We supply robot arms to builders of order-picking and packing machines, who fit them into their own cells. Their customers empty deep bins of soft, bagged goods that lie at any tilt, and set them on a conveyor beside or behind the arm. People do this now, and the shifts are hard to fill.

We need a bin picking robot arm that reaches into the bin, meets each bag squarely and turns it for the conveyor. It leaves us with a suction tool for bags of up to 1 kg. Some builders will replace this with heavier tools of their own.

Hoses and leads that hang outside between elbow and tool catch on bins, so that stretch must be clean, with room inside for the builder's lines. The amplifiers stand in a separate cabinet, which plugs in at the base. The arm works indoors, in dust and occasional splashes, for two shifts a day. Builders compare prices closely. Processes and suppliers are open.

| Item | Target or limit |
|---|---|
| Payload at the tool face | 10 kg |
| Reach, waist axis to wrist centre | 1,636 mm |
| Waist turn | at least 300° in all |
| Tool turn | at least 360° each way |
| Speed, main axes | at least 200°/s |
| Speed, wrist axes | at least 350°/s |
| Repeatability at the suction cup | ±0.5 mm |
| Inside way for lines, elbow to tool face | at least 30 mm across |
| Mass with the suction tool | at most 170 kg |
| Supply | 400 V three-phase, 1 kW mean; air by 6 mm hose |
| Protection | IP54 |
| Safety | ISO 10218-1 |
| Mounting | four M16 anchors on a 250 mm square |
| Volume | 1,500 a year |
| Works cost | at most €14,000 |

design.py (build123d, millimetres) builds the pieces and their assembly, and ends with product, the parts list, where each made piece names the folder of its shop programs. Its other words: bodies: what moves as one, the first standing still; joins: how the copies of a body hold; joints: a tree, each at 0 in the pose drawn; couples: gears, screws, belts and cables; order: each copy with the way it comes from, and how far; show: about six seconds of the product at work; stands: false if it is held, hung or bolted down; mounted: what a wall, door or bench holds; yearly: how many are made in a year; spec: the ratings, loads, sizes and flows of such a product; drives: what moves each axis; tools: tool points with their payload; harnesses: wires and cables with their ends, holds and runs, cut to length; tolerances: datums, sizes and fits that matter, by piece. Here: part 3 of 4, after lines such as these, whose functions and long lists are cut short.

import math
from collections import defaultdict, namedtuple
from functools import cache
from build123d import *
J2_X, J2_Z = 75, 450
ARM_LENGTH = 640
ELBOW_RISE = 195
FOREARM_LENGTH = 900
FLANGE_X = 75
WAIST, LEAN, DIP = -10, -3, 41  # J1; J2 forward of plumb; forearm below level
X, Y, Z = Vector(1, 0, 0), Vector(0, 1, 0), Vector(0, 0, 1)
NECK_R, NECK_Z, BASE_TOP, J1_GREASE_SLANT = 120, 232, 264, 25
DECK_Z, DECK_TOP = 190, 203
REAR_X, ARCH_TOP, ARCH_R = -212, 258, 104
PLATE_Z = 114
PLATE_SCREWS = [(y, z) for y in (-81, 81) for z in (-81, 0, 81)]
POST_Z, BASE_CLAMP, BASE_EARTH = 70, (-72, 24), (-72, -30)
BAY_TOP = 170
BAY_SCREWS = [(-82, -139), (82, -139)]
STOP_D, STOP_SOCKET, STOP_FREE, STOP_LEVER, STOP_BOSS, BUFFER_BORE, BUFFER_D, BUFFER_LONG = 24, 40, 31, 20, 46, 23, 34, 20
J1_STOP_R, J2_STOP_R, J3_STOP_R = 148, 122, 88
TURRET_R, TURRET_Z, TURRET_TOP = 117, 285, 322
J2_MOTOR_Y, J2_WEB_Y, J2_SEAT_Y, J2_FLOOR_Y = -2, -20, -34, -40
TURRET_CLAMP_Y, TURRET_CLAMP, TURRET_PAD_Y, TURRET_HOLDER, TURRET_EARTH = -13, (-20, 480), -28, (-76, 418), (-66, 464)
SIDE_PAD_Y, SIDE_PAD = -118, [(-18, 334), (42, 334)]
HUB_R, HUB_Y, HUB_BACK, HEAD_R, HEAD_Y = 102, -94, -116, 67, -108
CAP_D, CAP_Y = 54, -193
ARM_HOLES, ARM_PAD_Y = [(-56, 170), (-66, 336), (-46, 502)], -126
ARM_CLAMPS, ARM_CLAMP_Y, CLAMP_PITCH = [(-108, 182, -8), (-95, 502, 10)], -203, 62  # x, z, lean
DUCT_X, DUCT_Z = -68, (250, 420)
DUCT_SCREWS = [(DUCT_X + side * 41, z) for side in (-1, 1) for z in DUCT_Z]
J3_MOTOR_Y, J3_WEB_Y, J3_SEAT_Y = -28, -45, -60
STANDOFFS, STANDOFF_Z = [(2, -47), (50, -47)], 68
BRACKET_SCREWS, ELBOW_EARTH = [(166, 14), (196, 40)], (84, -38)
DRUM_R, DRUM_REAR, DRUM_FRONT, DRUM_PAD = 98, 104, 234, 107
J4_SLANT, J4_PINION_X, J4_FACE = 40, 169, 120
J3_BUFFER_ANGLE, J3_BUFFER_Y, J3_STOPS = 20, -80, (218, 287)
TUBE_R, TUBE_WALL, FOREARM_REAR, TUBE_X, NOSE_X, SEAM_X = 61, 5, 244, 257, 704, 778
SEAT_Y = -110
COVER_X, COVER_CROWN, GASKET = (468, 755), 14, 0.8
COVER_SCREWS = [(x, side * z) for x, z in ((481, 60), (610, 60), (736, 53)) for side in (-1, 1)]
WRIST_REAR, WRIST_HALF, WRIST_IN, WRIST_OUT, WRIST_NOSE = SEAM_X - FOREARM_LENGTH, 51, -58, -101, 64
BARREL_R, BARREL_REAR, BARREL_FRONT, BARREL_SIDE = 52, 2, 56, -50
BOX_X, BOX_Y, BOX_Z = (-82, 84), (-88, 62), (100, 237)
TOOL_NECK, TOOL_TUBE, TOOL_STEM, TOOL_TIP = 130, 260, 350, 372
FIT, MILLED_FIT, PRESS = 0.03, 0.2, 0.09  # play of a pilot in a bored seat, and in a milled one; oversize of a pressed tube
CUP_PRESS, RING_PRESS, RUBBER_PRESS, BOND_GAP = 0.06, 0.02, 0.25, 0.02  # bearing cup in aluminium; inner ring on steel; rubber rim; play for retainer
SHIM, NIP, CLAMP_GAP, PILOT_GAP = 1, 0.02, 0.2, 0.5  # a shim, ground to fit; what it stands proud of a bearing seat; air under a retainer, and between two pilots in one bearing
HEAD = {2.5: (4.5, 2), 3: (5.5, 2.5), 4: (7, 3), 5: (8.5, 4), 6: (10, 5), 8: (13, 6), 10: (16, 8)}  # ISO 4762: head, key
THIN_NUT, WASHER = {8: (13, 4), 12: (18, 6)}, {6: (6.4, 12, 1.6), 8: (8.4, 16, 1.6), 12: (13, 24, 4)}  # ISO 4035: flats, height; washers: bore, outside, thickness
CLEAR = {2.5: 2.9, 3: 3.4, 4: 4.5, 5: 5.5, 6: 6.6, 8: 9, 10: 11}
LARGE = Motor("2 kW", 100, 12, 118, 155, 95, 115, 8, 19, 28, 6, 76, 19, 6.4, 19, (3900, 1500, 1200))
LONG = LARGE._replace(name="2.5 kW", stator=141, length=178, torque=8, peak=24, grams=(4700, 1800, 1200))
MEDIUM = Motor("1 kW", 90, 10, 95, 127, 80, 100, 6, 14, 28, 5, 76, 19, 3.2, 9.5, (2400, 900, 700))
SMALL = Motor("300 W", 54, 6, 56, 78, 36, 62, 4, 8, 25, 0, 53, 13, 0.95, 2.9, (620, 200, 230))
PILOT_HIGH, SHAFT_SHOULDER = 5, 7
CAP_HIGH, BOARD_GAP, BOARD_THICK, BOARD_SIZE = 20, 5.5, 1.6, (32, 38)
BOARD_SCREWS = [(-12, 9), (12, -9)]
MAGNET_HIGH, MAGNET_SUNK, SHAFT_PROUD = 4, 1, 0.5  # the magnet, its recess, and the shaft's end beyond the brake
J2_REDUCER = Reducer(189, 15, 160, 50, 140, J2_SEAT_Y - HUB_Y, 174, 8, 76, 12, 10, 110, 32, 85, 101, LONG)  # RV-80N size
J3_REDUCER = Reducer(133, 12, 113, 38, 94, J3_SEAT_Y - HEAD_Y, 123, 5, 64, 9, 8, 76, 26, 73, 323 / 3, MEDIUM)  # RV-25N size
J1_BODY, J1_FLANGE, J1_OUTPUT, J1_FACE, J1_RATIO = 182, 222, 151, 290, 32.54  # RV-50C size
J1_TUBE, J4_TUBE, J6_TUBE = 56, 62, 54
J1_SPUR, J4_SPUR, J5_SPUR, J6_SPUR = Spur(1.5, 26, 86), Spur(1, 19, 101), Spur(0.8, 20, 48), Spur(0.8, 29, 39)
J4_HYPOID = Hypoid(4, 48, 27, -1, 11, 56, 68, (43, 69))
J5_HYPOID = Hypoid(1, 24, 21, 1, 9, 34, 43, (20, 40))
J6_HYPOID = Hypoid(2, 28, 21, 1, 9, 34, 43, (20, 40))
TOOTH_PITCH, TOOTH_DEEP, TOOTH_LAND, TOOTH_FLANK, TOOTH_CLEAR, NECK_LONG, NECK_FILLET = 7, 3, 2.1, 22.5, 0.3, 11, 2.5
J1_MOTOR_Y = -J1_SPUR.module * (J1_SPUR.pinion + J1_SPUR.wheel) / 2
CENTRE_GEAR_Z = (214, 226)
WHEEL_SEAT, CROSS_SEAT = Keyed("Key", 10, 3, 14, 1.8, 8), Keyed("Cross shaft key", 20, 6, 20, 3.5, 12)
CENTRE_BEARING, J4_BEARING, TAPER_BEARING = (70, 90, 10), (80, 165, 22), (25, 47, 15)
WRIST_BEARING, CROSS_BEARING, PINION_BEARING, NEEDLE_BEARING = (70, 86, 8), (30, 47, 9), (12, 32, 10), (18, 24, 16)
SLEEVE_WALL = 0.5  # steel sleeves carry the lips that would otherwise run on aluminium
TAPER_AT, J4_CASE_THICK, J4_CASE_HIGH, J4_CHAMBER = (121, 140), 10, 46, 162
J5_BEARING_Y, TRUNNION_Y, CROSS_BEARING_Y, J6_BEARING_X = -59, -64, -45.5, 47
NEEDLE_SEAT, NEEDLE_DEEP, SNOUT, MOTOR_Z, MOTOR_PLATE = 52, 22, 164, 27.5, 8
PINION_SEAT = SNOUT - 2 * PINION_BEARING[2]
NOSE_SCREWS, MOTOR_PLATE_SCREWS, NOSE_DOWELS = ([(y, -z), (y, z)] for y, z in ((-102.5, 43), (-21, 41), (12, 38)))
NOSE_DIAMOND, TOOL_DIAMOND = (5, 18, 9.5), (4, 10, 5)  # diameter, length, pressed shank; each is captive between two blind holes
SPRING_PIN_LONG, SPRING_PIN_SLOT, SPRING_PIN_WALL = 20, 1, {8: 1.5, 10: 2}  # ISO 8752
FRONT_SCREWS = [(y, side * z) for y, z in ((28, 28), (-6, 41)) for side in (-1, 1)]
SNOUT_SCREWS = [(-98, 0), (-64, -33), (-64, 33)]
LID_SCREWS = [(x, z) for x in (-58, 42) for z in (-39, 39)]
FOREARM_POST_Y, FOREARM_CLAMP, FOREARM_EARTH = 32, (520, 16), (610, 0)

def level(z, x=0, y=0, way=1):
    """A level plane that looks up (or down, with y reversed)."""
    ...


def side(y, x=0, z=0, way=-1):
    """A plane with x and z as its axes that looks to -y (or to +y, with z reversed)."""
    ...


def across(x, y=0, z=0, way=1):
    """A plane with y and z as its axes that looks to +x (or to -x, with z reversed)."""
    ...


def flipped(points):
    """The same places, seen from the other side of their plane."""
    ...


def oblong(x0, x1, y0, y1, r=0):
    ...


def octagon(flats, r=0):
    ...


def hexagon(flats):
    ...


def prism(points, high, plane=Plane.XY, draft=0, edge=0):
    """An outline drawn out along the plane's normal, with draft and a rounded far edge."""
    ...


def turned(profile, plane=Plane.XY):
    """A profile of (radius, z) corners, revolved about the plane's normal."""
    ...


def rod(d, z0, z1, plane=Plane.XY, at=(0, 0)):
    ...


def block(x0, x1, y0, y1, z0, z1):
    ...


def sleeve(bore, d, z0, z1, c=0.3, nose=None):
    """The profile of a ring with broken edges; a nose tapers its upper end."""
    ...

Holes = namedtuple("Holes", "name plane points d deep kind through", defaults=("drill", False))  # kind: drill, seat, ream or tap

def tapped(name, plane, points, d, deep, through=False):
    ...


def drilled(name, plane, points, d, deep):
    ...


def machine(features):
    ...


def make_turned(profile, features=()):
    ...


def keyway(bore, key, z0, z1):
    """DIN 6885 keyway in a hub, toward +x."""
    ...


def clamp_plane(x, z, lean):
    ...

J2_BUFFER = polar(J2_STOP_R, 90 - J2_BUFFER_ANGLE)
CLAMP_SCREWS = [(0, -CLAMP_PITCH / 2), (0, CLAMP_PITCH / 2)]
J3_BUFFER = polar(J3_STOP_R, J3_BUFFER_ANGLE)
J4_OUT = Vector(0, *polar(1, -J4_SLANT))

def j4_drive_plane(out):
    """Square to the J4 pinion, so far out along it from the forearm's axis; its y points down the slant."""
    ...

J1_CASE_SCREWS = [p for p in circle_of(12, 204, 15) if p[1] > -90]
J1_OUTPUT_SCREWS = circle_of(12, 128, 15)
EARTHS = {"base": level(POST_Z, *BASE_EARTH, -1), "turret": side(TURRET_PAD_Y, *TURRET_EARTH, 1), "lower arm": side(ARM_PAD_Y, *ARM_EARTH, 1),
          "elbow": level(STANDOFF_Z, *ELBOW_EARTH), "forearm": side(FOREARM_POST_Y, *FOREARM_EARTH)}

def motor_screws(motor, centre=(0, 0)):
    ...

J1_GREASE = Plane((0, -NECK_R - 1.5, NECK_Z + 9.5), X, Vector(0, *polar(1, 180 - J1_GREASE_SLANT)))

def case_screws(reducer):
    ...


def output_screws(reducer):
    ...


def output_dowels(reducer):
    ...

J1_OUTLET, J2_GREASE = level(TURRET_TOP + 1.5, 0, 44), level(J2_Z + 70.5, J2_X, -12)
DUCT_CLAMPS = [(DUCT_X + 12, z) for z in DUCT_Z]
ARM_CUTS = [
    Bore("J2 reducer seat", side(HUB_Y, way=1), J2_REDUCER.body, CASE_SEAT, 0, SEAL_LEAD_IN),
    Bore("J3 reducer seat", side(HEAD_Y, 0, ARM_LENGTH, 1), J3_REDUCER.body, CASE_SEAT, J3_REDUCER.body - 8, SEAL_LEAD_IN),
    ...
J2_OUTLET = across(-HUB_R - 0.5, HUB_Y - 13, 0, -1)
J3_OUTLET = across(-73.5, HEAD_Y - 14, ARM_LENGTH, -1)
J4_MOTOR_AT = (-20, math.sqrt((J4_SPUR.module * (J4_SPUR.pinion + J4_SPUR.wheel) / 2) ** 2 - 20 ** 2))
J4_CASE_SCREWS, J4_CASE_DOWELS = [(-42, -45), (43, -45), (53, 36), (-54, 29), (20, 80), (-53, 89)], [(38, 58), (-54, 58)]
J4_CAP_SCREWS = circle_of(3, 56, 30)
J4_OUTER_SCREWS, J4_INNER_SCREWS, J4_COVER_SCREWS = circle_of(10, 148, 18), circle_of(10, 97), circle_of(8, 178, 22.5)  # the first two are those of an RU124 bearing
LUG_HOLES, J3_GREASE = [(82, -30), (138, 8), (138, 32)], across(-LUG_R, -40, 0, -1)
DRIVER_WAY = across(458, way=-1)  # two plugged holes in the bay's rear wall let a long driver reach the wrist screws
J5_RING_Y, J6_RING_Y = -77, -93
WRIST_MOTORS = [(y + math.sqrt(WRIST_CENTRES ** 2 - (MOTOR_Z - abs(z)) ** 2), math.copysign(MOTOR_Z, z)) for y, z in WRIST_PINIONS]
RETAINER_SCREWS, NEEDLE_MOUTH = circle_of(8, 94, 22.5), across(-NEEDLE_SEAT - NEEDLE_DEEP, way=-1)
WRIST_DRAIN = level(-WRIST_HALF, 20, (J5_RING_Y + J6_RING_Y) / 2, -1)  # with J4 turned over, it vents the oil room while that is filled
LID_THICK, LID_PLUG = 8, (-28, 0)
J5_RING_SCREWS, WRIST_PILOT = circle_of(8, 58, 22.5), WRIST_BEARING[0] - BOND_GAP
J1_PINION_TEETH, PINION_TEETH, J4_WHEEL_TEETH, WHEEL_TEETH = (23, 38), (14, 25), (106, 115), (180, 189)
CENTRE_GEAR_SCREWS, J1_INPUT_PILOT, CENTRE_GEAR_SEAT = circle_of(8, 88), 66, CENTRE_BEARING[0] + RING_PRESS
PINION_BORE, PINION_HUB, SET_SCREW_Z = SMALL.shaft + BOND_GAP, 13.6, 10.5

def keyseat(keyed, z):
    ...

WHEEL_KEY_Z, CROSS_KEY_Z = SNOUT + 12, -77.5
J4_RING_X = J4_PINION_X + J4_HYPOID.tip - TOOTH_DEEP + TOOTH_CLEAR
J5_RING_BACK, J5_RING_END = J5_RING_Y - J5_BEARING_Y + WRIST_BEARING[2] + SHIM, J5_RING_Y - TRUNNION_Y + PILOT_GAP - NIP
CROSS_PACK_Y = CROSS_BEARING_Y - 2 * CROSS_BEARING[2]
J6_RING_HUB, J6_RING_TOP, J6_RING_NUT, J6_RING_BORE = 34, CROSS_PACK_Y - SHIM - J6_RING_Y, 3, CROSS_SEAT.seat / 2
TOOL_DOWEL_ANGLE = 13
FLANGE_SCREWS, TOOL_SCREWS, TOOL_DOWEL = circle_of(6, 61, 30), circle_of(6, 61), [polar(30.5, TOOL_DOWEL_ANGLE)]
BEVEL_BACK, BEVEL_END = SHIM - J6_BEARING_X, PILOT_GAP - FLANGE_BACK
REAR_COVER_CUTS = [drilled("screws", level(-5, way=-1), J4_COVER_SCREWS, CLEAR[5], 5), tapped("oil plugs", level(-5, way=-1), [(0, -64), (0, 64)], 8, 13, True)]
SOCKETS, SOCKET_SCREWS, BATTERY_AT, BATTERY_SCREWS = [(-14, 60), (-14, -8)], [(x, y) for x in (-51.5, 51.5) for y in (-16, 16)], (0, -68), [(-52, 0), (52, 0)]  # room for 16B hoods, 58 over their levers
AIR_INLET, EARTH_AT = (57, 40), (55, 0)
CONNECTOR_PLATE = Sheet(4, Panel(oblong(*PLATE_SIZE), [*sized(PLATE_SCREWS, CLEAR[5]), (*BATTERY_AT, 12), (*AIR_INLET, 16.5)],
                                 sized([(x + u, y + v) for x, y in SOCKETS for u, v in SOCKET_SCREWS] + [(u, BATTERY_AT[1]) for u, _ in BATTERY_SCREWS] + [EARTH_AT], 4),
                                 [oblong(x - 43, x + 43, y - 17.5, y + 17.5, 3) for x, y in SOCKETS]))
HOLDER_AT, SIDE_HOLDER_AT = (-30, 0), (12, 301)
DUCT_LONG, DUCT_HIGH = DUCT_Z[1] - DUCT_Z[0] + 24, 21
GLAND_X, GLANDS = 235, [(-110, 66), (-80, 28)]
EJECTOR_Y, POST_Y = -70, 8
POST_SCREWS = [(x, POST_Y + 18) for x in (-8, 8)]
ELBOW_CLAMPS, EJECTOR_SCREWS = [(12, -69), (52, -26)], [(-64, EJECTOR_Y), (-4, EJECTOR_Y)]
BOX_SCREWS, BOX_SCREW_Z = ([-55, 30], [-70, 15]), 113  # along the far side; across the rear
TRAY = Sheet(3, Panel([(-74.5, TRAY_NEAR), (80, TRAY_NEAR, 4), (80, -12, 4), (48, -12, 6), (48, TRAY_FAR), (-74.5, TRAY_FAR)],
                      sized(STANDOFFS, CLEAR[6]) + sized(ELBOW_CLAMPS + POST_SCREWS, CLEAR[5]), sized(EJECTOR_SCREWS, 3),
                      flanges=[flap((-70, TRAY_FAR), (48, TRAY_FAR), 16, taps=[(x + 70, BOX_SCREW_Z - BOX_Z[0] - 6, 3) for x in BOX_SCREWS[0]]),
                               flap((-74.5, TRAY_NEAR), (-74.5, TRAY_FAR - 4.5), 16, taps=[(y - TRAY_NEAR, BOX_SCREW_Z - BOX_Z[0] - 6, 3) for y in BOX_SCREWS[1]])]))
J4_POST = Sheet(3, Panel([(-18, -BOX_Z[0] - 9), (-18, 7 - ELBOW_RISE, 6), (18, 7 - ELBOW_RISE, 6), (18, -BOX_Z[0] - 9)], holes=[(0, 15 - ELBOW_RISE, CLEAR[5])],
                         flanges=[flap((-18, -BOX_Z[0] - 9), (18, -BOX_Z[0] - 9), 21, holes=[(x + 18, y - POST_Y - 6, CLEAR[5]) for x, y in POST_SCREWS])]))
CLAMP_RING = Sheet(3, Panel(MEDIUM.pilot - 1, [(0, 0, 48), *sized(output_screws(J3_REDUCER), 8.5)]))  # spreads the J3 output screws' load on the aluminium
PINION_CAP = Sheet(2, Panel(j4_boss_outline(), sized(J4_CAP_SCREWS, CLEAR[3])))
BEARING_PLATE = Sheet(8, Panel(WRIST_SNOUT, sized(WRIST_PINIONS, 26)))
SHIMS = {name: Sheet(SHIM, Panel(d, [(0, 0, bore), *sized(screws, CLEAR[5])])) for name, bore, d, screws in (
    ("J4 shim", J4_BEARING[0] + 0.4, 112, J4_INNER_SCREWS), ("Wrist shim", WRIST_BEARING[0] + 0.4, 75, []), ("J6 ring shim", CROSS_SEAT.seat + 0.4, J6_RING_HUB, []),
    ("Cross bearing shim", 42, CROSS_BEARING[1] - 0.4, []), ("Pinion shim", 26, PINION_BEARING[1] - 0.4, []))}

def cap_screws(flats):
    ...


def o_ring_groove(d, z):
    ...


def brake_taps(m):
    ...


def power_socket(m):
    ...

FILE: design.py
def make_brake(m):
    mouth = power_socket(m)
    with BuildPart() as part:
        add(prism(octagon(m.pcd - HEAD[m.screw][0] - 2, 3), m.length - m.stator, level(-m.stator, way=-1)))
        add([rod(5, -m.length - BOARD_GAP, -m.length, at=at) for at in BOARD_SCREWS])
        add(rod(m.plug, mouth.Y - 14, mouth.Y, side(0, 0, mouth.Z, 1)))
        add([rod(m.shaft + 0.1, -m.length, -m.stator), rod(m.plug - 3, mouth.Y - 2, mouth.Y, side(0, 0, mouth.Z, 1))], mode=Mode.SUBTRACT)
        machine(brake_taps(m))
    return part.part


def make_reducer_case(g):
    """The pin ring, drawn as one with the cycloid discs that roll in it."""
    r, bore = (g.body - FIT) / 2, g.output / 2 + 0.05
    discs = [(bore, -4), (10.5, -4), (10.5, -12), (bore, -12)]
    profile = [(bore, -14), (r - 0.5, -14), (r, -13.5), *o_ring_groove(g.body, -5), (r, 0), (g.flange / 2, 0), (g.flange / 2, g.thick), (r, g.thick), (r, g.long - 1), (r - 1, g.long), (bore, g.long), *discs]
    return make_turned(profile, [drilled("screws", level(g.thick), case_screws(g), CLEAR[g.case_screw], g.thick)])


def output_taps(g):
    return [tapped("screws", level(g.face), output_screws(g), g.out_screw, 18)]


def carrier_dowels(g):
    return Holes("dowels", level(g.face), output_dowels(g), g.out_screw, 12, "ream")


def output_rim(g, back):
    r = (g.output - FIT) / 2
    return [(r, back), *o_ring_groove(g.output, g.face - 2.2), (r, g.face - 0.4), (r - 0.4, g.face)]


def make_reducer_output(g):
    mouth = g.hub / 2 + 1
    return make_turned([(10.5, -3.9), *output_rim(g, -3.9), (mouth, g.face), (mouth, g.face - 12), (10.5, g.face - 12)], [*output_taps(g), carrier_dowels(g)])


def make_reducer_input(g):
    m = g.motor
    with BuildPart() as part:
        add(turned([(m.shaft / 2, SHAFT_SHOULDER), (g.hub / 2, SHAFT_SHOULDER), (g.hub / 2, 38), (10, 38), (10, g.seat + 17), (5.6, g.seat + 17), (5.6, g.seat),
                    (CLEAR[m.key] / 2, g.seat), (CLEAR[m.key] / 2, m.reach + 0.5), (m.shaft / 2, m.reach + 0.5)]))
        add(keyway(m.shaft, m.key, 0, m.reach + 0.5), mode=Mode.SUBTRACT)
    return part.part


J1_CASE_TAPS = [tapped("screws", level(BASE_TOP + 16), J1_CASE_SCREWS, 8, 16, True)]
J1_INPUT_TAPS = [tapped("screws", level(CENTRE_GEAR_Z[1], way=-1), CENTRE_GEAR_SCREWS, 5, 11)]


def make_j1_reducer_case():
    r, bore = (J1_BODY - FIT) / 2, J1_OUTPUT / 2 + 0.05
    return make_turned([(bore, NECK_Z), (r - 0.5, NECK_Z), (r, NECK_Z + 0.5), *o_ring_groove(J1_BODY, BASE_TOP - 6), (r, BASE_TOP), (J1_FLANGE / 2, BASE_TOP), (J1_FLANGE / 2, BASE_TOP + 16),
                       (r, BASE_TOP + 16), (r, TURRET_Z - 2), (bore, TURRET_Z - 2)], J1_CASE_TAPS)


def make_j1_reducer_output():
    r, bore = (J1_OUTPUT - FIT) / 2, J1_TUBE / 2 + 0.5
    return make_turned([(bore, 243), (51, 243), (51, NECK_Z + 1), (r, NECK_Z + 1), *o_ring_groove(J1_OUTPUT, J1_FACE - 2.2), (r, J1_FACE - 0.4), (r - 0.4, J1_FACE), (bore, J1_FACE)],
                      [drilled("screws", level(J1_FACE), J1_OUTPUT_SCREWS, CLEAR[8], 50), Holes("seats", level(NECK_Z + 1, way=-1), J1_OUTPUT_SCREWS, 14.5, 12, "seat")])


def make_j1_reducer_input():
    z, bore = CENTRE_GEAR_Z[1], J1_TUBE / 2 + 1
    return make_turned([(bore, z - 3), ((J1_INPUT_PILOT - FIT) / 2, z - 3), ((J1_INPUT_PILOT - FIT) / 2, z), (50.5, z), (50.5, 242.9), (bore, 242.9)], J1_INPUT_TAPS)


# ---- Standard parts
def make_screw(d, length):
    head, key = HEAD[d]
    with BuildPart() as part:
        add(turned([(0, -length), (0.4 * d, -length), (d / 2, 0.1 * d - length), (d / 2, 0), (head / 2, 0), (head / 2, 0.9 * d), (head / 2 - 0.08 * d, d), (0, d)]))
        add(prism(hexagon(key), d, level(0.45 * d)), mode=Mode.SUBTRACT)
    return part.part


def make_set_screw(d, length):
    with BuildPart() as part:
        add(turned([(0, -length), (0.39 * d, -length), (d / 2, 0.12 * d - length), (d / 2, 0), (0, 0)]))
        add(prism(hexagon(d / 2), d, level(-0.39 * min(d, length))), mode=Mode.SUBTRACT)
    return part.part


def make_nut(d, flats, high):
    with BuildPart() as part:
        add(prism(hexagon(flats), high))
        add(turned([(d / 2, 0), (flats / 2, 0), (0.6 * flats, high / 4), (0.6 * flats, 0.75 * high), (flats / 2, high), (d / 2, high)]), mode=Mode.INTERSECT)
    return part.part


def make_washer(bore, d, thick):
    return make_turned(oblong(bore / 2, d / 2, 0, thick))


def make_dowel(d, length):
    return make_turned([(0, 0), (0.4 * d, 0), (d / 2, d / 10), (d / 2, length - d / 10), (0.4 * d, length), (0, length)])


def make_diamond_pin(d, length, shank):
    """Its head bears on two lands along x, and is relieved along y, where the round dowel or the pilot lies."""
    flanks = [(-d, 0), (0, 0.36 * d), (d, 0), (0, -0.36 * d)]
    with BuildPart() as part:
        add(make_dowel(d - RING_PRESS / 2, length))
        add(prism(flanks, length, level(0)), mode=Mode.INTERSECT)
        add(make_dowel(d + RING_PRESS / 2, shank))
    return part.part


def make_spring_pin(d):
    """As driven in. Free, it is 0.5 to 0.8 larger; its slot takes up the error between the bought reducer's holes and the casting's."""
    r, wall = (d + RING_PRESS) / 2, SPRING_PIN_WALL[d]
    with BuildPart() as part:
        add(turned([(r - wall, 0), (r - 0.5, 0), (r, 2), (r, SPRING_PIN_LONG - 2), (r - 0.5, SPRING_PIN_LONG), (r - wall, SPRING_PIN_LONG)]))
        add(block(0, d, -SPRING_PIN_SLOT / 2, SPRING_PIN_SLOT / 2, 0, SPRING_PIN_LONG), mode=Mode.SUBTRACT)
    return part.part


def make_dowel_sleeve(bore, d, length):
    return make_turned(sleeve(bore, d - BOND_GAP, 0, length))


def make_magnet():
    return make_turned([(0, 0), (2.85, 0), (3, 0.2), (3, MAGNET_HIGH - 0.2), (2.85, MAGNET_HIGH), (0, MAGNET_HIGH)])


def make_key(keyed):
    with BuildPart() as part:
        with BuildSketch():
            SlotOverall(keyed.long, keyed.key)
        extrude(amount=keyed.key)
    return part.part


def make_o_ring(bore):
    with BuildPart() as part:
        Torus(bore / 2 + 1, 1)
    return part.part


def make_race(size, outer, holes=()):
    """One ring of a rolling bearing; the rolling elements are drawn with the outer one, and run in the inner one's raceway."""
    bore, d, wide = size
    a, b, split = bore / 2, d / 2, bore / 2 + (d - bore) * 0.17
    raceway = [(split, 0.3 * wide), (split - wide / 14, 0.4 * wide)]
    profile = ([*((r + 0.05, z) for r, z in raceway[::-1]), (split + 0.05, 0.5), (b - split + a, 0.5), (b - split + a, 0), (b - 0.3, 0), (b, 0.3)] if outer
               else [(a, 0.3), (a + 0.3, 0), (split, 0), *raceway])
    return make_turned(profile + [(r, wide - z) for r, z in profile[::-1]], [drilled("screws", level(wide), holes, CLEAR[5], wide)] if holes else ())


def make_needle_bearing():
    """The drawn cup with its needles, which run on the shaft."""
    bore, d, wide = NEEDLE_BEARING
    return make_turned(sleeve(bore + FIT, d, 0, wide, 0.8))


def make_lip_seal(size):
    a, b, wide = size[0] / 2, (size[1] + RUBBER_PRESS) / 2, size[2]
    wall = (b - a) / 4
    return make_turned([(a + 0.4, 0), (b, 0), (b, wide), (b - wall, wide), (b - wall, wall), (a + 1.4 * wall, wall), (a + wall, 0.85 * wide), (a - 0.15, 0.8 * wide), (a - 0.15, 0.65 * wide)])


def make_lock_nut_m5():
    with BuildPart() as part:
        add(make_nut(5, 8, 4.7))
        add(turned([(2.5, 4.7), (3.75, 4.7), (3.2, 6.2), (2.5, 6.2)]))
    return part.part


def make_wear_sleeve(seal, long):
    return make_washer(seal[0] - 2 * SLEEVE_WALL - PRESS, seal[0], long)


def make_sealing_cap():
    r = (CAP_D + RUBBER_PRESS) / 2
    return make_turned([(0, 0), (0, -2), (r - 3, -2), (r - 3, -7), (r - 0.5, -7), (r, -6), (r, -0.5), (r - 0.5, 0)])


def make_buffer():
    return make_turned(sleeve(BUFFER_BORE, BUFFER_D, 0, BUFFER_LONG, 1))


def clamp_eye(d):
    """Where a P-clamp holds its bundle, from its screw."""
    return Vector(d / 2 + 9, 0, d / 2 + 2)


def make_p_clamp(d):
    eye = clamp_eye(d)
    with BuildPart() as part:
        add([rod(d + 3.8, -6, 6, side(0, eye.X, eye.Z)), prism([(-6, -6, 5), (eye.X, -6), (eye.X, 6), (-6, 6, 5)], 1.6)])
        add([rod(d, -6, 6, side(0, eye.X, eye.Z)), rod(CLEAR[5], 0, 2)], mode=Mode.SUBTRACT)
    return part.part


CONDUIT_D, HOLDER_EYE = 20, Vector(0, 0, 19)


def make_conduit_holder():
    with BuildPart() as part:
        add(prism([(-15, 0), (15, 0), (15, 33, 11), (-15, 33, 11)], 22, side(11)))
        add([rod(CONDUIT_D, -11, 11, side(0, 0, HOLDER_EYE.Z)), rod(CLEAR[4], 0, 4), rod(8, 4, 33)], mode=Mode.SUBTRACT)
    return part.part


def make_gland(thread, bore, mouth):
    """A gland or bulkhead fitting: its thread points to -z."""
    with BuildPart() as part:
        add(turned([(0, -10), (thread / 2, -10), (thread / 2, 0), (thread / 2 + 2, 0), (thread / 2 + 2, 20, 1.5), (0, 20)]))
        add(prism(hexagon(thread + 5), 6))
        add([rod(bore, -10, 20), rod(mouth, 4, 20)], mode=Mode.SUBTRACT)
    return part.part


def make_panel_socket():
    """A size 16B bulkhead housing with its crimp insert."""
    with BuildPart() as part:
        add([prism(oblong(-56.5, 56.5, -21.5, 21.5, 4), 4), prism(oblong(-46.5, 46.5, -21.5, 21.5, 4), 29), block(-38, 38, -16, 16, -9, 0)])
        add([rod(6, -23.5, 23.5, side(0, x, 18)) for x in (-30, 30)])
        add(prism(oblong(-43, 43, -18, 18, 2), 14, level(15)), mode=Mode.SUBTRACT)
        machine([drilled("screws", level(4), SOCKET_SCREWS, CLEAR[4], 4)])
    return part.part


def make_battery_box():
    with BuildPart() as part:
        add([prism(oblong(-58, 58, -22, 22, 6), 4), prism(oblong(-44, 44, -21, 21, 6), 34, edge=3), rod(11, -7, 0)])
        machine([drilled("screws", level(4), BATTERY_SCREWS, CLEAR[4], 4)])
    return part.part


EJECTOR_AIR, EJECTOR_SOCKET, EJECTOR_VACUUM = Vector(-4, EJECTOR_Y, 78), Vector(-4, EJECTOR_Y, 56), Vector(-46, EJECTOR_Y + 20, 78)


def make_ejector():
    with BuildPart() as part:
        add([block(-70, 2, EJECTOR_Y - 10, EJECTOR_Y + 10, 0, 4), prism(oblong(-56, -12, EJECTOR_Y - 12, EJECTOR_Y + 12, 2), 88)])
        add([rod(11, -10, 0, across(*port)) for port in (EJECTOR_AIR, EJECTOR_SOCKET)])
        add(rod(11, 0, 10, side(EJECTOR_VACUUM.Y, EJECTOR_VACUUM.X, EJECTOR_VACUUM.Z)))
        machine([drilled("screws", level(4), EJECTOR_SCREWS, CLEAR[3], 4)])
    return part.part


def make_ejector_module(x0, x1, high):
    """The supply valve or the vacuum switch on top of the ejector."""
    with BuildPart() as part:
        add(prism(oblong(x0, x1, EJECTOR_Y - 9, EJECTOR_Y + 9, 2), high, level(88), edge=1))
    return part.part


def make_swivel_fitting():
    with BuildPart() as part:
        add([turned([(0, -6), (3, -6), (3, 0), (5.5, 0), (5.5, 9), (0, 9)]), prism(hexagon(12), 5)])
        add([rod(3.5, -6, 9), rod(8.1, 3.95, 7.05), rod(6.1, 7, 9)], mode=Mode.SUBTRACT)
    return part.part


def make_swivel_head():
    """The part of the rotary fitting that stands still with the hose."""
    return make_turned([(1.75, 4), (4, 4), (4, 7), (3, 7), (3, 9.2), (5.5, 9.2), (5.5, 20), (1.75, 20)])


def make_cup_stem():
    with BuildPart() as part:
        add(turned([(0, TOOL_TUBE - 12), (5, TOOL_TUBE - 12), (5, TOOL_TUBE), (7, TOOL_TUBE), (7, TOOL_TUBE + 18), (4.5, TOOL_TUBE + 20), (4.5, TOOL_STEM - 10), (6, TOOL_STEM - 10),
                    (6, TOOL_STEM), (4, TOOL_STEM), (4, TOOL_STEM + 4), (4.6, TOOL_STEM + 4), (3.8, TOOL_STEM + 7), (0, TOOL_STEM + 7)]))
        add(prism(hexagon(18), 8, level(TOOL_TUBE)))
        add(rod(4, TOOL_TUBE - 12, TOOL_STEM + 7), mode=Mode.SUBTRACT)
    return part.part


def make_suction_cup():
    z = TOOL_STEM
    return make_turned([(3.9, z), (8, z), (8, z + 6), (15, z + 9, 1), (10, z + 13), (17.5, TOOL_TIP - 1), (17.5, TOOL_TIP), (16, TOOL_TIP), (7, z + 13), (11, z + 9.5), (3.9, z + 8)])


# ---- Where each link stands
WORLD = Location()
TURRET = Rot(0, 0, WAIST)
ARM = TURRET * Pos(J2_X, 0, J2_Z) * Rot(0, LEAN, 0)

ELBOW = ARM * Pos(0, 0, ARM_LENGTH) * Rot(0, DIP - LEAN, 0)
FOREARM = ELBOW * Pos(0, 0, ELBOW_RISE)
WRIST = FOREARM * Pos(FOREARM_LENGTH, 0, 0)
BEND = 90 - DIP
HAND = WRIST * Rot(0, BEND, 0)
OVER = Rot(180, 0, 0)

SEALANT = "glue"  # anaerobic thread locker, retainer or flange sealant, which hand tools undo
PLACES, BODIES, JOINS, GROUPS = defaultdict(list), defaultdict(list, base=[]), [], []


def on(frame, plane):
    return frame * plane.location


def up(z):
    return Pos(0, 0, z)


def spot(place, *at):
    return [round(v, 4) for v in (place * Pos(*at)).position] if at else [round(v, 4) for v in place.position]


def aim(place, way=Z):
    return [round(v, 7) for v in (place * Pos(way)).position - place.position]


def copies(piece, body, places):
    names = [f"{piece}-{len(PLACES[piece]) + k + 1}" for k in range(len(places))]
    PLACES[piece] += places
    BODIES[body] += names
    return names


def put(piece, body, place, travel=0, way=Z, points=((0, 0),), join=None):
    """A step of the assembly: copies at the points of a place, which come from `way` in that place's frame."""
    names = copies(piece, body, [place * Pos(*at) for at in points])
    JOINS.extend([name, *join] for name in names if join)
    return {"put": names, "from": aim(place, way), "travel": travel} if travel else {"put": names}


def screws(d, length, body, place, points=((0, 0),)):
    return put(f"Screw M{d}x{length}", body, place, length + 2, points=points)


def together(*steps):
    return {**steps[0], "put": [name for step in steps for name in step["put"]]}


def led_in(step, place, *moves):
    """The step with a way in of several moves, given from its place outward."""
    return {**step, "path": [aim(place, move) for move in moves]}


def group(name, steps, place=WORLD, travel=0, way=Z):
    """A sub-assembly, built on the bench; gives the step that fits it."""
    GROUPS.append({"group": name, "steps": steps})
    return {"put": ["@" + name], "from": aim(place, way), "travel": travel} if travel else {"put": ["@" + name]}


def bearing(piece, outer, inner, place, travel=0, way=Z, seat=None):
    return together(put(f"{piece} outer", outer, place, travel, way, join=seat and (seat, "press")), put(f"{piece} inner", inner, place))


def o_ring(d, body, place, travel, way=Z):
    return put(f"O ring {d - 3}", body, place, travel, way)


def plug(host, body, place, travel=15, points=((0, 0),)):
    return put("Plug M8x8", body, place, travel, points=points, join=(f"{host}-1", SEALANT))


def clamp(d, body, place, sheet=0):
    """On sheet, the screw takes a lock nut."""
    steps = [put(f"Harness clamp {d}", body, place, 30), screws(5, 12 if sheet else 10, body, place * up(1.6))]
    return [*steps, put("Lock nut M5", body, place * up(-sheet) * OVER, 8)] if sheet else steps


def stop_pin(host, body, place, buffered=True):
    pin = put("Stop pin", body, place, STOP_SOCKET + 5, join=(f"{host}-1", SEALANT))
    return [pin, put("Buffer", body, place * up(STOP_FREE - BUFFER_LONG), BUFFER_LONG + 5, join=(pin["put"][0], "press"))] if buffered else [pin]


def earth_stud(body, place):
    return [put("Earth lock washer", body, place, 5), put("Earth stud", body, place * up(1), 10)]


def holder(body, place, length):
    return [put("Conduit holder", body, place, 30), screws(4, length, body, place * up(4))]


def meshed(spur, wheel, motor):
    """The place of a motor's rotor, turned so that its pinion's teeth fall into the wheel's."""
    x, y, z = (wheel.inverse() * motor).position
    angle = math.degrees(math.atan2(y, x))
    return wheel * Location((x, y, z), (0, 0, angle + 180 + (180 + angle * spur.wheel) / spur.pinion)) * (WORLD if Plane(wheel).z_dir.dot(Plane(motor).z_dir) > 0 else OVER)


def hypoid_pinion_place(gear, frame, ring_turn=0):
    lift = gear.tip - TOOTH_DEEP + TOOTH_CLEAR
    return on(frame, Plane((0, gear.hand * gear.offset, lift), -Z, X)) * Rot(0, 0, ring_turn * gear.teeth / gear.starts)


def servo(axis, m, body, place, rotor):
    """The steps that give a bought motor its encoder."""
    rear, size = place * up(-m.length), "small" if m is SMALL else "large"
    board = put("Encoder board", body, rear * up(-BOARD_GAP - BOARD_THICK), 20, -Z)
    rim, socket = rear * up(-GASKET), put(f"Encoder socket {size}", body, rear, 20, -Z, join=(board["put"][0], "solder"))
    motor = together(put(f"Stator {m.name}", body, place), put(f"Rotor {m.name}", f"{axis} rotor", rotor), put(f"Brake {m.name}", body, place))
    return [motor,
            put("Encoder magnet", f"{axis} rotor", rotor * up(MAGNET_SUNK - MAGNET_HIGH - SHAFT_PROUD - m.length), 10, -Z, join=(motor["put"][1], "glue")),
            put(f"Encoder gasket {size}", body, rim, 10, -Z),
            board, socket,
            put("Encoder grommet", body, on(rim, side(m.cap / 2 + 0.3)), 15, -Z, join=(socket["put"][0], "press")),
            screws(2.5, 6, body, rear * up(-BOARD_GAP - BOARD_THICK) * OVER, flipped(BOARD_SCREWS)),
            put(f"Encoder cap {size}", body, rim, 25, -Z),
            screws(3, 25, body, rim * up(-CAP_HIGH) * OVER, cap_screws(m.cap)),
            o_ring(m.pilot, body, place * up(2.4), 30)]


def small_servo(axis, body, place, rotor):
    steps = servo(axis, SMALL, body, place, rotor)
    return [*steps, put(f"{axis} motor pinion", f"{axis} rotor", rotor, 22, join=(steps[0]["put"][1], SEALANT)),
            put("Set screw M3x4", f"{axis} rotor", on(rotor, across(SMALL.shaft / 2 + 3.5, 0, SET_SCREW_Z)), 8)]


def motor_fixing(m, body, place):
    return screws(m.screw, {8: 25, 6: 20, 4: 12}[m.screw], body, place * up(-m.flange) * OVER, motor_screws(m))


J1_MOTOR = Pos(0, J1_MOTOR_Y, DECK_Z)
J2_MOTOR = on(TURRET, side(J2_MOTOR_Y, J2_X, J2_Z)) * Rot(0, 0, 90)
J3_MOTOR = on(ELBOW, side(J3_MOTOR_Y))
J4_CASE = on(ELBOW, j4_drive_plane(J4_FACE))
J4_MOTOR = J4_CASE * Pos(*J4_MOTOR_AT, J4_CASE_THICK) * OVER * Rot(0, 0, 90)
J5_MOTOR, J6_MOTOR = (on(FOREARM, across(NOSE_X - MOTOR_PLATE, *at)) * Rot(0, 0, -90) for at in WRIST_MOTORS)
PLATE = on(WORLD, across(REAR_X - GASKET, 0, PLATE_Z, -1))
J6_AXIS = on(HAND, across(0))
TRAY_TOP = ELBOW * up(BOX_Z[0] + TRAY.thick)
CLAMPS = {"base": (19, on(WORLD, level(POST_Z, *BASE_CLAMP, -1)) * Rot(0, 0, 90)),
          "waist": (19, on(TURRET, side(TURRET_CLAMP_Y, *TURRET_CLAMP, 1))),
          "arm low": (14, on(ARM, side(ARM_PAD_Y, *DUCT_CLAMPS[0], 1)) * Rot(0, 0, 180)),
          "arm high": (14, on(ARM, side(ARM_PAD_Y, *DUCT_CLAMPS[1], 1)) * Rot(0, 0, 210)),  # aimed forward, where the slack goes as the elbow folds back
          "elbow": (14, on(ELBOW, level(BOX_Z[0], *ELBOW_CLAMPS[0], -1)) * Rot(0, 0, 90)),
          "tray": (14, on(ELBOW, level(BOX_Z[0], *ELBOW_CLAMPS[1], -1))),
          "post": (13, on(ELBOW, side(POST_Y, 0, ELBOW_RISE - 15)) * Rot(0, 0, 90)),
          "forearm": (13, on(FOREARM, side(FOREARM_POST_Y, *FOREARM_CLAMP)) * Rot(0, 0, -90))}
STUDS = {link: on(frame, seat) for (link, seat), frame in zip(EARTHS.items(), (WORLD, TURRET, ARM, ELBOW, FOREARM))} | {"plate": PLATE * Pos(*EARTH_AT) * OVER}
HOLDERS = [on(TURRET, side(TURRET_PAD_Y, *TURRET_HOLDER, 1)) * Rot(0, 0, 90), on(TURRET, side(SIDE_PAD_Y - 4, *SIDE_HOLDER_AT)) * Rot(0, 0, 90),
           *(on(ARM, clamp_plane(*at)) * Pos(*HOLDER_AT, 4) for at in ARM_CLAMPS)]


def fit_waist():
    """The J1 motor goes in and out from below, so the plinth under the robot needs an opening."""
    rotor = meshed(J1_SPUR, WORLD, J1_MOTOR)
    motor = group("J1 motor", [*servo("J1", LARGE, "base", J1_MOTOR, rotor), put("J1 pinion", "J1 rotor", rotor, 30), put("End washer", "J1 rotor", rotor * up(LARGE.reach + 0.5), 15),
                               screws(6, 14, "J1 rotor", rotor * up(LARGE.reach + 2.5))], travel=240, way=-Z)
    turret = group("turret", [
        put("Turret", "turret", TURRET),
        put("J1 guard tube", "turret", TURRET, 45, -Z, join=("Turret-1", "press")),
        group("J1 reducer", [together(put("J1 reducer case", "base", WORLD), put("J1 reducer output", "turret", TURRET), put("J1 reducer input", "centre gear", WORLD)),
                             o_ring(J1_OUTPUT, "turret", up(J1_FACE - 2.2), 10), o_ring(J1_BODY, "base", up(BASE_TOP - 6), 40, -Z)], travel=100, way=-Z),
        screws(8, 60, "turret", TURRET * up(NECK_Z + 13) * OVER, J1_OUTPUT_SCREWS),
        put("J1 centre gear", "centre gear", WORLD, 45, -Z),
        screws(5, 16, "centre gear", up(CENTRE_GEAR_Z[0] + 5.5) * OVER, CENTRE_GEAR_SCREWS),
        together(put("Centre gear bearing inner", "centre gear", up(DECK_TOP), 30, -Z, join=("J1 centre gear-1", "press")), put("Centre gear bearing outer", "base", up(DECK_TOP))),
        *stop_pin("Turret", "turret", TURRET * Pos(J1_STOP_R, 0, TURRET_Z) * OVER, buffered=False)], travel=110)
    return [group("pedestal", [
        put("Base", "base", WORLD),
        put("J1 seal", "base", up(DECK_TOP - 8), 80, join=("Base-1", "press")),
        turret,
        screws(8, 85, "base", up(DECK_Z + 4) * OVER, flipped(J1_CASE_SCREWS)),
        motor, motor_fixing(LARGE, "base", J1_MOTOR), *clamp(19, "base", CLAMPS["base"][1]),
        *earth_stud("base", STUDS["base"]), plug("Base", "base", on(WORLD, J1_GREASE) * up(-1)), plug("Turret", "turret", on(TURRET, J1_OUTLET) * up(-1))])]


def fit_reducer(axis, g, place, output_body, output):
    """Both cases are screwed to the lower arm."""
    unit = group(f"{axis} reducer", [
        together(put(f"{axis} reducer case", "lower arm", place), put(f"{axis} reducer output", output_body, output)),
        o_ring(g.body, "lower arm", place * up(-5), 15, -Z), o_ring(g.output, output_body, place * up(g.face - 2.2), 10),
        put(f"Spring pin {g.out_screw}x{SPRING_PIN_LONG}", output_body, output * up(g.face - 11), 15, points=output_dowels(g), join=(f"{axis} reducer output-1", "press"))], place, 70)
    return [unit, put(f"Screw M{g.case_screw}x{g.thick + 5 * round(0.4 * g.case_screw)}", "lower arm", place * up(g.thick), 70, points=case_screws(g))]


def fit_main_motor(axis, g, body, place, end_length):
    steps = [*servo(axis, g.motor, body, place, place), put(f"{axis} reducer input", f"{axis} rotor", place, 30), screws(g.motor.key, end_length, f"{axis} rotor", place * up(g.seat))]
    return [group(f"{axis} motor", steps, place, 115, -Z), motor_fixing(g.motor, body, place)]


def fit_lower_arm():
    arm = group("lower arm", [
        put("Lower arm", "lower arm", ARM),
        plug("Lower arm", "lower arm", on(ARM, J2_OUTLET) * up(-1)), plug("Lower arm", "lower arm", on(ARM, J3_OUTLET)),
        plug("Lower arm", "lower arm", on(ARM, side(HEAD_Y - 26, 0, ARM_LENGTH)), 70),
        put("Sealing cap", "lower arm", on(ARM, side(CAP_Y + 4, 0, ARM_LENGTH)), 15, join=("Lower arm-1", "press")),
        put("Sealing cap", "lower arm", on(ARM, side(ARM_PAD_Y - 0.5, way=1)), 15, points=flipped(ARM_HOLES), join=("Lower arm-1", "press")),
        *stop_pin("Lower arm", "lower arm", on(ARM, side(ARM_PAD_Y, *J2_BUFFER, 1))), *earth_stud("lower arm", STUDS["lower arm"]),
        *fit_reducer("J2", J2_REDUCER, on(ARM, side(HUB_Y, way=1)), "turret", on(TURRET, side(HUB_Y, J2_X, J2_Z, 1))),
        *fit_reducer("J3", J3_REDUCER, on(ARM, side(HEAD_Y, 0, ARM_LENGTH, 1)), "elbow", on(ELBOW, side(HEAD_Y, way=1)))], ARM, 90, -Y)
    return [arm, screws(10, 30, "turret", on(TURRET, side(J2_WEB_Y, J2_X, J2_Z, 1)), output_screws(J2_REDUCER)),
            plug("Turret", "turret", on(TURRET, J2_GREASE) * up(-1)), *fit_main_motor("J2", J2_REDUCER, "turret", J2_MOTOR, 70), *earth_stud("turret", STUDS["turret"])]


def fit_elbow():
    pinion = hypoid_pinion_place(J4_HYPOID, J4_MESH, -J4_SLANT)
    rotor = meshed(J4_SPUR, pinion, J4_MOTOR)
    drive = group("J4 drive", [
        put("J4 drive housing", "elbow", J4_CASE),
        bearing("Taper bearing", "elbow", "J4 pinion", pinion * up(TAPER_AT[0]), 25, -Z, "J4 drive housing-1"),
        put("J4 hypoid pinion", "J4 pinion", pinion, 50, -Z),
        put("Inner spacer", "J4 pinion", pinion * up(TAPER_AT[0] + TAPER_BEARING[2]), 35),
        bearing("Taper bearing", "elbow", "J4 pinion", pinion * up(TAPER_AT[1]), 35, Z, "J4 drive housing-1"),
        put("Lock nut", "J4 pinion", pinion * up(TAPER_AT[1] + TAPER_BEARING[2]), 20, join=("J4 hypoid pinion-1", SEALANT)),
        put("Pinion cap", "elbow", J4_CASE * up(J4_CASE_HIGH), 10),
        screws(3, 8, "elbow", J4_CASE * up(J4_CASE_HIGH + PINION_CAP.thick), J4_CAP_SCREWS),
        group("J4 motor", small_servo("J4", "elbow", J4_MOTOR, rotor), J4_MOTOR, 65, -Z), motor_fixing(SMALL, "elbow", J4_MOTOR)], J4_CASE, 85)
    housing = [put("Elbow housing", "elbow", ELBOW), *stop_pin("Elbow housing", "elbow", on(ELBOW, side(J3_BUFFER_Y, *J3_BUFFER))), *earth_stud("elbow", STUDS["elbow"])]
    web = on(ELBOW, side(J3_WEB_Y, way=1))
    return [group("elbow", housing, ELBOW, 50, Y), put("J3 clamp ring", "elbow", web, 25), screws(8, 35, "elbow", web * up(CLAMP_RING.thick), output_screws(J3_REDUCER)),
            *fit_main_motor("J3", J3_REDUCER, "elbow", J3_MOTOR, 55), plug("Elbow housing", "elbow", on(ELBOW, J3_GREASE) * up(-1)),
            put("Dowel 5x16", "elbow", J4_CASE * up(-8), 20, points=J4_CASE_DOWELS, join=("Elbow housing-1", "press")),
            drive, screws(5, 20, "elbow", J4_CASE * up(J4_CASE_THICK - 2), J4_CASE_SCREWS)]


def fit_retainer(name, body, place):
    ring = put("Wrist retainer", body, place)
    return [group(f"{name} retainer", [ring, put("Wrist seal", body, place * up(6) * OVER, 10, -Z, join=(ring["put"][0], "press"))], place, 15), screws(3, 10, body, place * up(3), RETAINER_SCREWS)]


def fit_key(keyed, body, shaft, z):
    return put(keyed.name, body, on(shaft, keyseat(keyed, z).plane) * up(-keyed.deep), 8)


def fit_nut(keyed, body, place, shaft):
    return [put(f"Washer M{keyed.nut}", body, place, 12), put(f"Nut M{keyed.nut}", body, place * up(WASHER[keyed.nut][2]), 12, join=(f"{shaft}-1", SEALANT))]


def fit_wrist():
    j5_mesh, j6_mesh = on(WRIST, Plane((0, J5_RING_Y, 0), -X, -Y)), on(WRIST, Plane((0, J6_RING_Y, 0), -X, Y))
    j5_ring, j6_ring, cross = j5_mesh * Rot(0, 0, -BEND), j6_mesh * Rot(0, 0, BEND), on(HAND, Plane((0, 0, 0), -X, Y))
    bevel = on(HAND, Plane((0, 0, 0), -Y, -X))
    hand = group("hand", [
        put("Wrist housing", "wrist", HAND),
        put("J5 wear sleeve", "wrist", on(HAND, side(BARREL_SIDE)), 20, join=("Wrist housing-1", "press")),
        put("J6 guard tube", "wrist", J6_AXIS, 60, join=("Wrist housing-1", "press")),
        group("cross shaft", [put("Cross shaft", "cross shaft", cross), *(bearing("Cross shaft bearing", "wrist", "cross shaft", cross * up(CROSS_BEARING_Y - k * CROSS_BEARING[2]), 60, -Z) for k in (1, 2)),
                              put("J6 ring shim", "cross shaft", cross * up(CROSS_PACK_Y - SHIM), 40, -Z), fit_key(CROSS_SEAT, "cross shaft", cross, CROSS_KEY_Z)], cross, 40, -Z),
        put("Cross bearing shim", "wrist", cross * up(CROSS_PACK_Y - SHIM), 45, -Z),
        group("bevel ring", [put("Bevel ring", "flange", bevel), put("J6 seal", "flange", bevel * up(-27), 20, join=("Bevel ring-1", "press")),
                             put("Wrist shim", "flange", J6_AXIS * up(-BEVEL_BACK), 10)], J6_AXIS, 50),
        bearing("Wrist bearing", "wrist", "flange", J6_AXIS * up(J6_BEARING_X), 15),
        *fit_retainer("J6", "wrist", J6_AXIS * up(BARREL_FRONT)),
        put("Tool flange", "flange", J6_AXIS, 20), screws(4, 20, "flange", J6_AXIS * up(FLANGE_X - 13), FLANGE_SCREWS)], WRIST, 60, Y)
    steps = [put("Wrist base", "forearm", WRIST),
             bearing("Wrist bearing", "forearm", "wrist", on(WRIST, side(J5_BEARING_Y)), 15, -Z),
             *fit_retainer("J5", "forearm", on(WRIST, side(WRIST_IN, way=1))),
             hand, put("Wrist shim", "wrist", j5_ring * up(J5_RING_BACK - SHIM), 45), put("J5 ring gear", "wrist", j5_ring, 45), screws(4, 14, "wrist", j5_ring * up(-8), J5_RING_SCREWS)]
    pinions = {"J5": (J5_HYPOID, hypoid_pinion_place(J5_HYPOID, j5_mesh, -BEND)), "J6": (J6_HYPOID, hypoid_pinion_place(J6_HYPOID, j6_mesh, BEND))}
    for axis, (gear, shaft) in pinions.items():
        body, seat = f"{axis} pinion", shaft * up(PINION_SEAT)
        screwed_in = {"lead": gear.starts * TOOTH_PITCH, "at": spot(shaft)} if axis == "J5" else {}
        steps += [put("Needle bearing", "forearm", shaft * up(NEEDLE_SEAT), 120, join=("Wrist base-1", "press")), {**put(f"{axis} hypoid pinion", body, shaft, 152), **screwed_in},
                  put("Pinion shim", "forearm", seat * up(-SHIM), 60), *(bearing("Pinion bearing", "forearm", body, seat * up(k * PINION_BEARING[2]), 60) for k in (0, 1))]
    steps += [fit_key(WHEEL_SEAT, f"{axis} pinion", shaft, WHEEL_KEY_Z) for axis, (_, shaft) in pinions.items()]
    plate = -SNOUT - BEARING_PLATE.thick
    steps += [put("Bearing plate", "forearm", on(WRIST, across(plate)), 35, -Z), screws(5, 20, "forearm", on(WRIST, across(plate, way=-1)), SNOUT_SCREWS)]
    for axis, (_, shaft) in pinions.items():
        steps += [put(f"{axis} wheel", f"{axis} pinion", shaft, 36), *fit_nut(WHEEL_SEAT, f"{axis} pinion", shaft * up(WHEEL_TEETH[1]), f"{axis} hypoid pinion")]
    lid = on(WRIST, side(WRIST_OUT - GASKET))
    steps += [put("J6 ring gear", "cross shaft", j6_ring, 40, -Z), *fit_nut(CROSS_SEAT, "cross shaft", j6_ring * up(J6_RING_NUT) * OVER, "Cross shaft"),
              put("Wrist gasket", "forearm", lid * up(-GASKET), 10), put("Wrist cover", "forearm", lid, 10), screws(4, 10, "forearm", lid * up(3), LID_SCREWS),
              plug("Wrist cover", "forearm", lid * Pos(*LID_PLUG, LID_THICK), 12), plug("Wrist base", "forearm", on(WRIST, WRIST_DRAIN), 12)]
    return group("wrist", steps, WRIST, 85, X), [shaft for _, shaft in pinions.values()]


def fit_forearm():
    """The hand is swung aside to reach the wrist's front screws, and the forearm is turned to reach those of the J4 bearing."""
    wrist, (j5_shaft, j6_shaft) = fit_wrist()
    axis, plate = on(FOREARM, across(0)), on(FOREARM, across(NOSE_X - MOTOR_PLATE))
    motors = [put("Motor plate", "forearm", plate)]
    for name, spur, place, shaft in (("J5", J5_SPUR, J5_MOTOR, j5_shaft), ("J6", J6_SPUR, J6_MOTOR, j6_shaft)):
        motors += [group(f"{name} motor", small_servo(name, "forearm", place, meshed(spur, shaft, place)), place, 30, -Z), motor_fixing(SMALL, "forearm", place)]
    forearm = group("forearm", [
        put("Forearm", "forearm", FOREARM),
        put("J4 wear sleeve", "forearm", axis * up(TUBE_X) * OVER, 25, join=("Forearm-1", "press")),
        put("J4 guard tube", "forearm", axis, 35, -Z, join=("Forearm-1", "press")),
        *clamp(13, "forearm", CLAMPS["forearm"][1]), *earth_stud("forearm", STUDS["forearm"]),
        put("Dowel 5x16", "forearm", axis * up(SEAM_X - 8), 20, points=NOSE_DOWELS[:1], join=("Forearm-1", "press")),
        put("Diamond pin 5x18", "forearm", axis * up(SEAM_X - NOSE_DIAMOND[2]), 20, points=NOSE_DOWELS[1:], join=("Forearm-1", "press")),
        led_in(put("Dowel sleeve", "forearm", axis * up(NOSE_X - 6), points=NOSE_SCREWS, join=("Forearm-1", SEALANT)), FOREARM, X * -20, Y * -30),
        led_in(group("wrist motors", motors), FOREARM, X * -26, Y * -110), screws(5, 70, "forearm", axis * up(SEAM_X - 12), MOTOR_PLATE_SCREWS),
        wrist, screws(6, 20, "forearm", axis * up(SEAM_X + 10), FRONT_SCREWS),
        led_in(put("Washer M6", "forearm", plate * OVER, points=NOSE_SCREWS), FOREARM, X * -10, Y * -30),
        led_in(put("Screw M6x95", "forearm", plate * OVER * up(WASHER[6][2]), points=NOSE_SCREWS), FOREARM, X * -100, Y * -30),
        plug("Forearm", "forearm", on(FOREARM, DRIVER_WAY) * up(-8), 20, NOSE_SCREWS),
        group("J4 seal ring", [put("J4 seal ring", "elbow", axis * up(FOREARM_REAR)), put("J4 front seal", "elbow", axis * up(FOREARM_REAR + 9) * OVER, 15, join=("J4 seal ring-1", "press"))], axis, 170, -Z),
        together(put("J4 bearing outer", "elbow", axis * up(FOREARM_REAR - J4_BEARING[2]), 160, -Z), put("J4 bearing inner", "forearm", axis * up(FOREARM_REAR - J4_BEARING[2]))),
        put("J4 shim", "forearm", axis * up(FOREARM_REAR - J4_BEARING[2] - SHIM), 140, -Z), put("J4 ring gear", "forearm", J4_RING, 140), screws(5, 65, "forearm", axis * up(189) * OVER, J4_INNER_SCREWS)], axis, 150)
    rear = axis * up(DRUM_REAR)
    cover = group("J4 rear cover", [put("J4 rear cover", "elbow", rear), put("J4 rear seal", "elbow", rear * up(-1), 15, join=("J4 rear cover-1", "press")),
                                    o_ring(J4_CHAMBER, "elbow", rear * up(4.35), 10), plug("J4 rear cover", "elbow", rear * up(-5) * OVER, 12, points=REAR_COVER_CUTS[1].points)], rear, 25, -Z)
    ring = [led_in(put("Screw M5x40", "elbow", axis * up(FOREARM_REAR + 3.5), points=[p for p in J4_OUTER_SCREWS if way * p[1] > 0]), FOREARM, X * 55, Z * way * 120) for way in (1, -1)]
    return [forearm, *ring, cover, screws(5, 16, "elbow", rear * up(-5) * OVER, J4_COVER_SCREWS)]


def fit_cable_ways():
    steps = [*clamp(19, "turret", CLAMPS["waist"][1]), *clamp(14, "lower arm", CLAMPS["arm low"][1]), *clamp(14, "lower arm", CLAMPS["arm high"][1]),
             *holder("turret", HOLDERS[0], 12), put("Side bracket", "turret", on(TURRET, side(SIDE_PAD_Y)), 10), screws(6, 14, "turret", on(TURRET, side(SIDE_PAD_Y - 4)), SIDE_PAD), *holder("turret", HOLDERS[1], 8)]
    for at, place in zip(ARM_CLAMPS, HOLDERS[2:]):
        pad = on(ARM, clamp_plane(*at))
        steps += [put("Conduit plate", "lower arm", pad, 15), screws(6, 14, "lower arm", pad * up(4), CLAMP_SCREWS), *holder("lower arm", place, 8)]
    bracket = [put("Elbow bracket", "elbow", on(ELBOW, side(J3_MOTOR_Y + 3)))]
    for at, thread in zip(GLANDS, (20, 16)):
        hole = on(ELBOW, across(GLAND_X, *at, -1))
        bracket += [put(f"Gland M{thread}", "elbow", hole, 15), put(f"Gland nut M{thread}", "elbow", hole * up(-3) * OVER, 15)]
    tray = [put("Valve tray", "elbow", ELBOW * up(BOX_Z[0])),
            together(put("Ejector", "elbow", TRAY_TOP, 20), put("Air valve", "elbow", TRAY_TOP), put("Vacuum switch", "elbow", TRAY_TOP)), screws(3, 8, "elbow", TRAY_TOP * up(4), EJECTOR_SCREWS),
            put("Cable post", "elbow", on(ELBOW, side(POST_Y, way=1)), 20, -Y), screws(5, 14, "elbow", TRAY_TOP * up(3), POST_SCREWS),
            put("Lock nut M5", "elbow", ELBOW * up(BOX_Z[0]) * OVER, 8, points=flipped(POST_SCREWS)),
            *clamp(13, "elbow", CLAMPS["post"][1], J4_POST.thick), *clamp(14, "elbow", CLAMPS["elbow"][1], TRAY.thick), *clamp(14, "elbow", CLAMPS["tray"][1], TRAY.thick)]
    return [*steps, group("elbow bracket", bracket, ELBOW, 60, Vector(0.6, 0, -0.8)),
            led_in(put("Screw M6x14", "elbow", on(ELBOW, side(J3_MOTOR_Y + 3, way=1)), points=flipped(BRACKET_SCREWS)), ELBOW, Y * 16, Z * -140),
            put("Standoff", "elbow", ELBOW * up(STANDOFF_Z), 10, points=STANDOFFS), group("valve tray", tray, ELBOW, 40), screws(6, 45, "elbow", TRAY_TOP, STANDOFFS)]


def fit_tool_and_covers():
    face, duct, lid = PLATE * up(CONNECTOR_PLATE.thick), on(ARM, side(ARM_PAD_Y + DUCT_HIGH, DUCT_X, DUCT_Z[0] - 12)), on(FOREARM, side(SEAT_Y - GASKET))
    plate = [put("Connector plate", "base", PLATE), put("Panel socket", "base", face, 15, points=SOCKETS), screws(4, 8, "base", face * up(4), [(x + u, y + v) for x, y in SOCKETS for u, v in SOCKET_SCREWS]),
             put("Battery box", "base", face * Pos(*BATTERY_AT), 15), screws(4, 8, "base", face * Pos(*BATTERY_AT, 4), BATTERY_SCREWS),
             put("Air inlet", "base", face * Pos(*AIR_INLET), 15), put("Gland nut M16", "base", PLATE * Pos(*AIR_INLET) * OVER, 15),
             *earth_stud("base", STUDS["plate"])]
    swivel = J6_AXIS * up(FLANGE_X - 3) * OVER
    tool = [put("Tool bracket", "flange", J6_AXIS), together(put("Swivel fitting", "flange", swivel, 10), put("Swivel head", "wrist", swivel)),
            put("Tool tube", "flange", J6_AXIS, 22), put("Cup stem", "flange", J6_AXIS, 16), put("Suction cup", "flange", J6_AXIS, 12, join=("Cup stem-1", "press"))]
    return [put("Diamond pin 4x10", "flange", J6_AXIS * Pos(*TOOL_DOWEL[0], FLANGE_X - TOOL_DIAMOND[2]) * Rot(0, 0, TOOL_DOWEL_ANGLE + 90), 10, join=("Tool flange-1", "press")),
            group("tool", tool, J6_AXIS, 35), screws(4, 16, "flange", J6_AXIS * up(FLANGE_X + 9), TOOL_SCREWS),
            put("Plate gasket", "base", PLATE * up(-GASKET), 10), group("connector plate", plate, PLATE, 20), screws(5, 12, "base", face, PLATE_SCREWS),
            put("Bay cover", "base", on(WORLD, level(BAY_TOP + 2, way=-1)), 120, Y), screws(5, 10, "base", up(BAY_TOP + 2), BAY_SCREWS),
            put("Cable cover", "lower arm", duct, 25, -Z), screws(5, 10, "lower arm", on(ARM, side(ARM_PAD_Y + 1.5, way=1)), flipped(DUCT_SCREWS)),
            put("Forearm gasket", "forearm", lid * up(-GASKET), 10), put("Forearm cover", "forearm", lid, 10), screws(4, 10, "forearm", lid * up(3), COVER_SCREWS),
            put("Valve box", "elbow", on(ELBOW, level(BOX_Z[1], way=-1)), 140, -Z),
            screws(3, 5, "elbow", on(ELBOW, side(BOX_Y[1], 0, BOX_SCREW_Z, 1)), [(x, 0) for x in BOX_SCREWS[0]]),
            screws(3, 5, "elbow", on(ELBOW, across(BOX_X[0], 0, BOX_SCREW_Z, -1)), [(y, 0) for y in BOX_SCREWS[1]])]


J4_MESH = on(FOREARM, Plane((J4_RING_X, 0, 0), J4_OUT, -X))
J4_RING = J4_MESH * Rot(0, 0, -J4_SLANT)
LINE = [*fit_waist(), *fit_lower_arm(), *fit_elbow(), *fit_forearm(), *fit_cable_ways(), *fit_tool_and_covers()]
# Metal-to-metal faces of the oil rooms, and the threads of the vacuum line. Every screw is fitted with thread locker too, which seals those tapped through into oil
JOINS += [[a, b, SEALANT] for a, b in (("J4 drive housing-1", "Elbow housing-1"), ("Pinion cap-1", "J4 drive housing-1"), ("J4 bearing outer-1", "Elbow housing-1"), ("J4 seal ring-1", "J4 bearing outer-1"),
                                       ("Wrist base-1", "Forearm-1"), ("Motor plate-1", "Forearm-1"), ("Wrist retainer-1", "Wrist housing-1"), ("Wrist retainer-2", "Wrist base-1"),
                                       ("Swivel fitting-1", "Tool bracket-1"), ("Tool tube-1", "Tool bracket-1"), ("Cup stem-1", "Tool tube-1"))]
# The wrist bearings are clamped by their faces, and bonded on their seats, which also keeps the oil in
JOINS += [[f"Wrist bearing {ring}", f"{seat}-1", SEALANT] for ring, seat in (("outer-1", "Wrist housing"), ("inner-1", "Bevel ring"), ("inner-1", "Tool flange"),
                                                                             ("outer-2", "Wrist base"), ("inner-2", "Wrist housing"), ("inner-2", "J5 ring gear"))]

# ---- Wiring. The amplifiers, the brake supply and the stop circuit are in the controller's cabinet; its stop button cuts the amplifiers and drops the brakes.
# Power socket:  three phases and earth from each axis's amplifier (400 V; J1 4.5 A, J2 5.6 A, J3 2.4 A, J4 to J6 0.8 A, three times that at peak),
#                and 24 V, 0.8 A at most, from the brake output to each motor's brake.
# Signal socket: 5 V, 0.1 A and an RS-485 pair from each amplifier to its encoder,
#                and 24 V, 0.2 A with one output and one input for the ejector's valve and vacuum switch.
# Battery:       6 V, fused 0.5 A, through two crimped splices to the battery cores of all six encoder cables.
# Earth:         from the power socket's leading PE contact to a stud on the plate, and on from stud to stud through every link that carries 400 V wires.
# Screens:       those of the encoder cables are crimped together where their jackets end, and go by one drain wire to the signal socket's PE contact.
SERVOS = [(LARGE, 1, "large-1", J1_MOTOR, 4.5), (LONG, 1, "large-2", J2_MOTOR, 5.6), (MEDIUM, 1, "large-3", J3_MOTOR, 2.4),
          (SMALL, 1, "small-1", J4_MOTOR, 0.8), (SMALL, 2, "small-2", J5_MOTOR, 0.8), (SMALL, 3, "small-3", J6_MOTOR, 0.8)]  # motor, its copy, its encoder socket, place, amps
MOTOR_PINS = (1, 2, 3, "PE", 4, 5)  # U, V, W, earth and the brake on a 5 + PE plug
MOTOR_WIRE, BRAKE_WIRE, BOND_WIRE = (f"{size} PTFE flex torsion 600 V" for size in ("1 mm2", "AWG22", "1.5 mm2"))


def end(copy, kind, place, at, out=Z, **more):
    return {"on": copy, "by": kind, "at": spot(place, *at), "out": aim(place, out), **more}
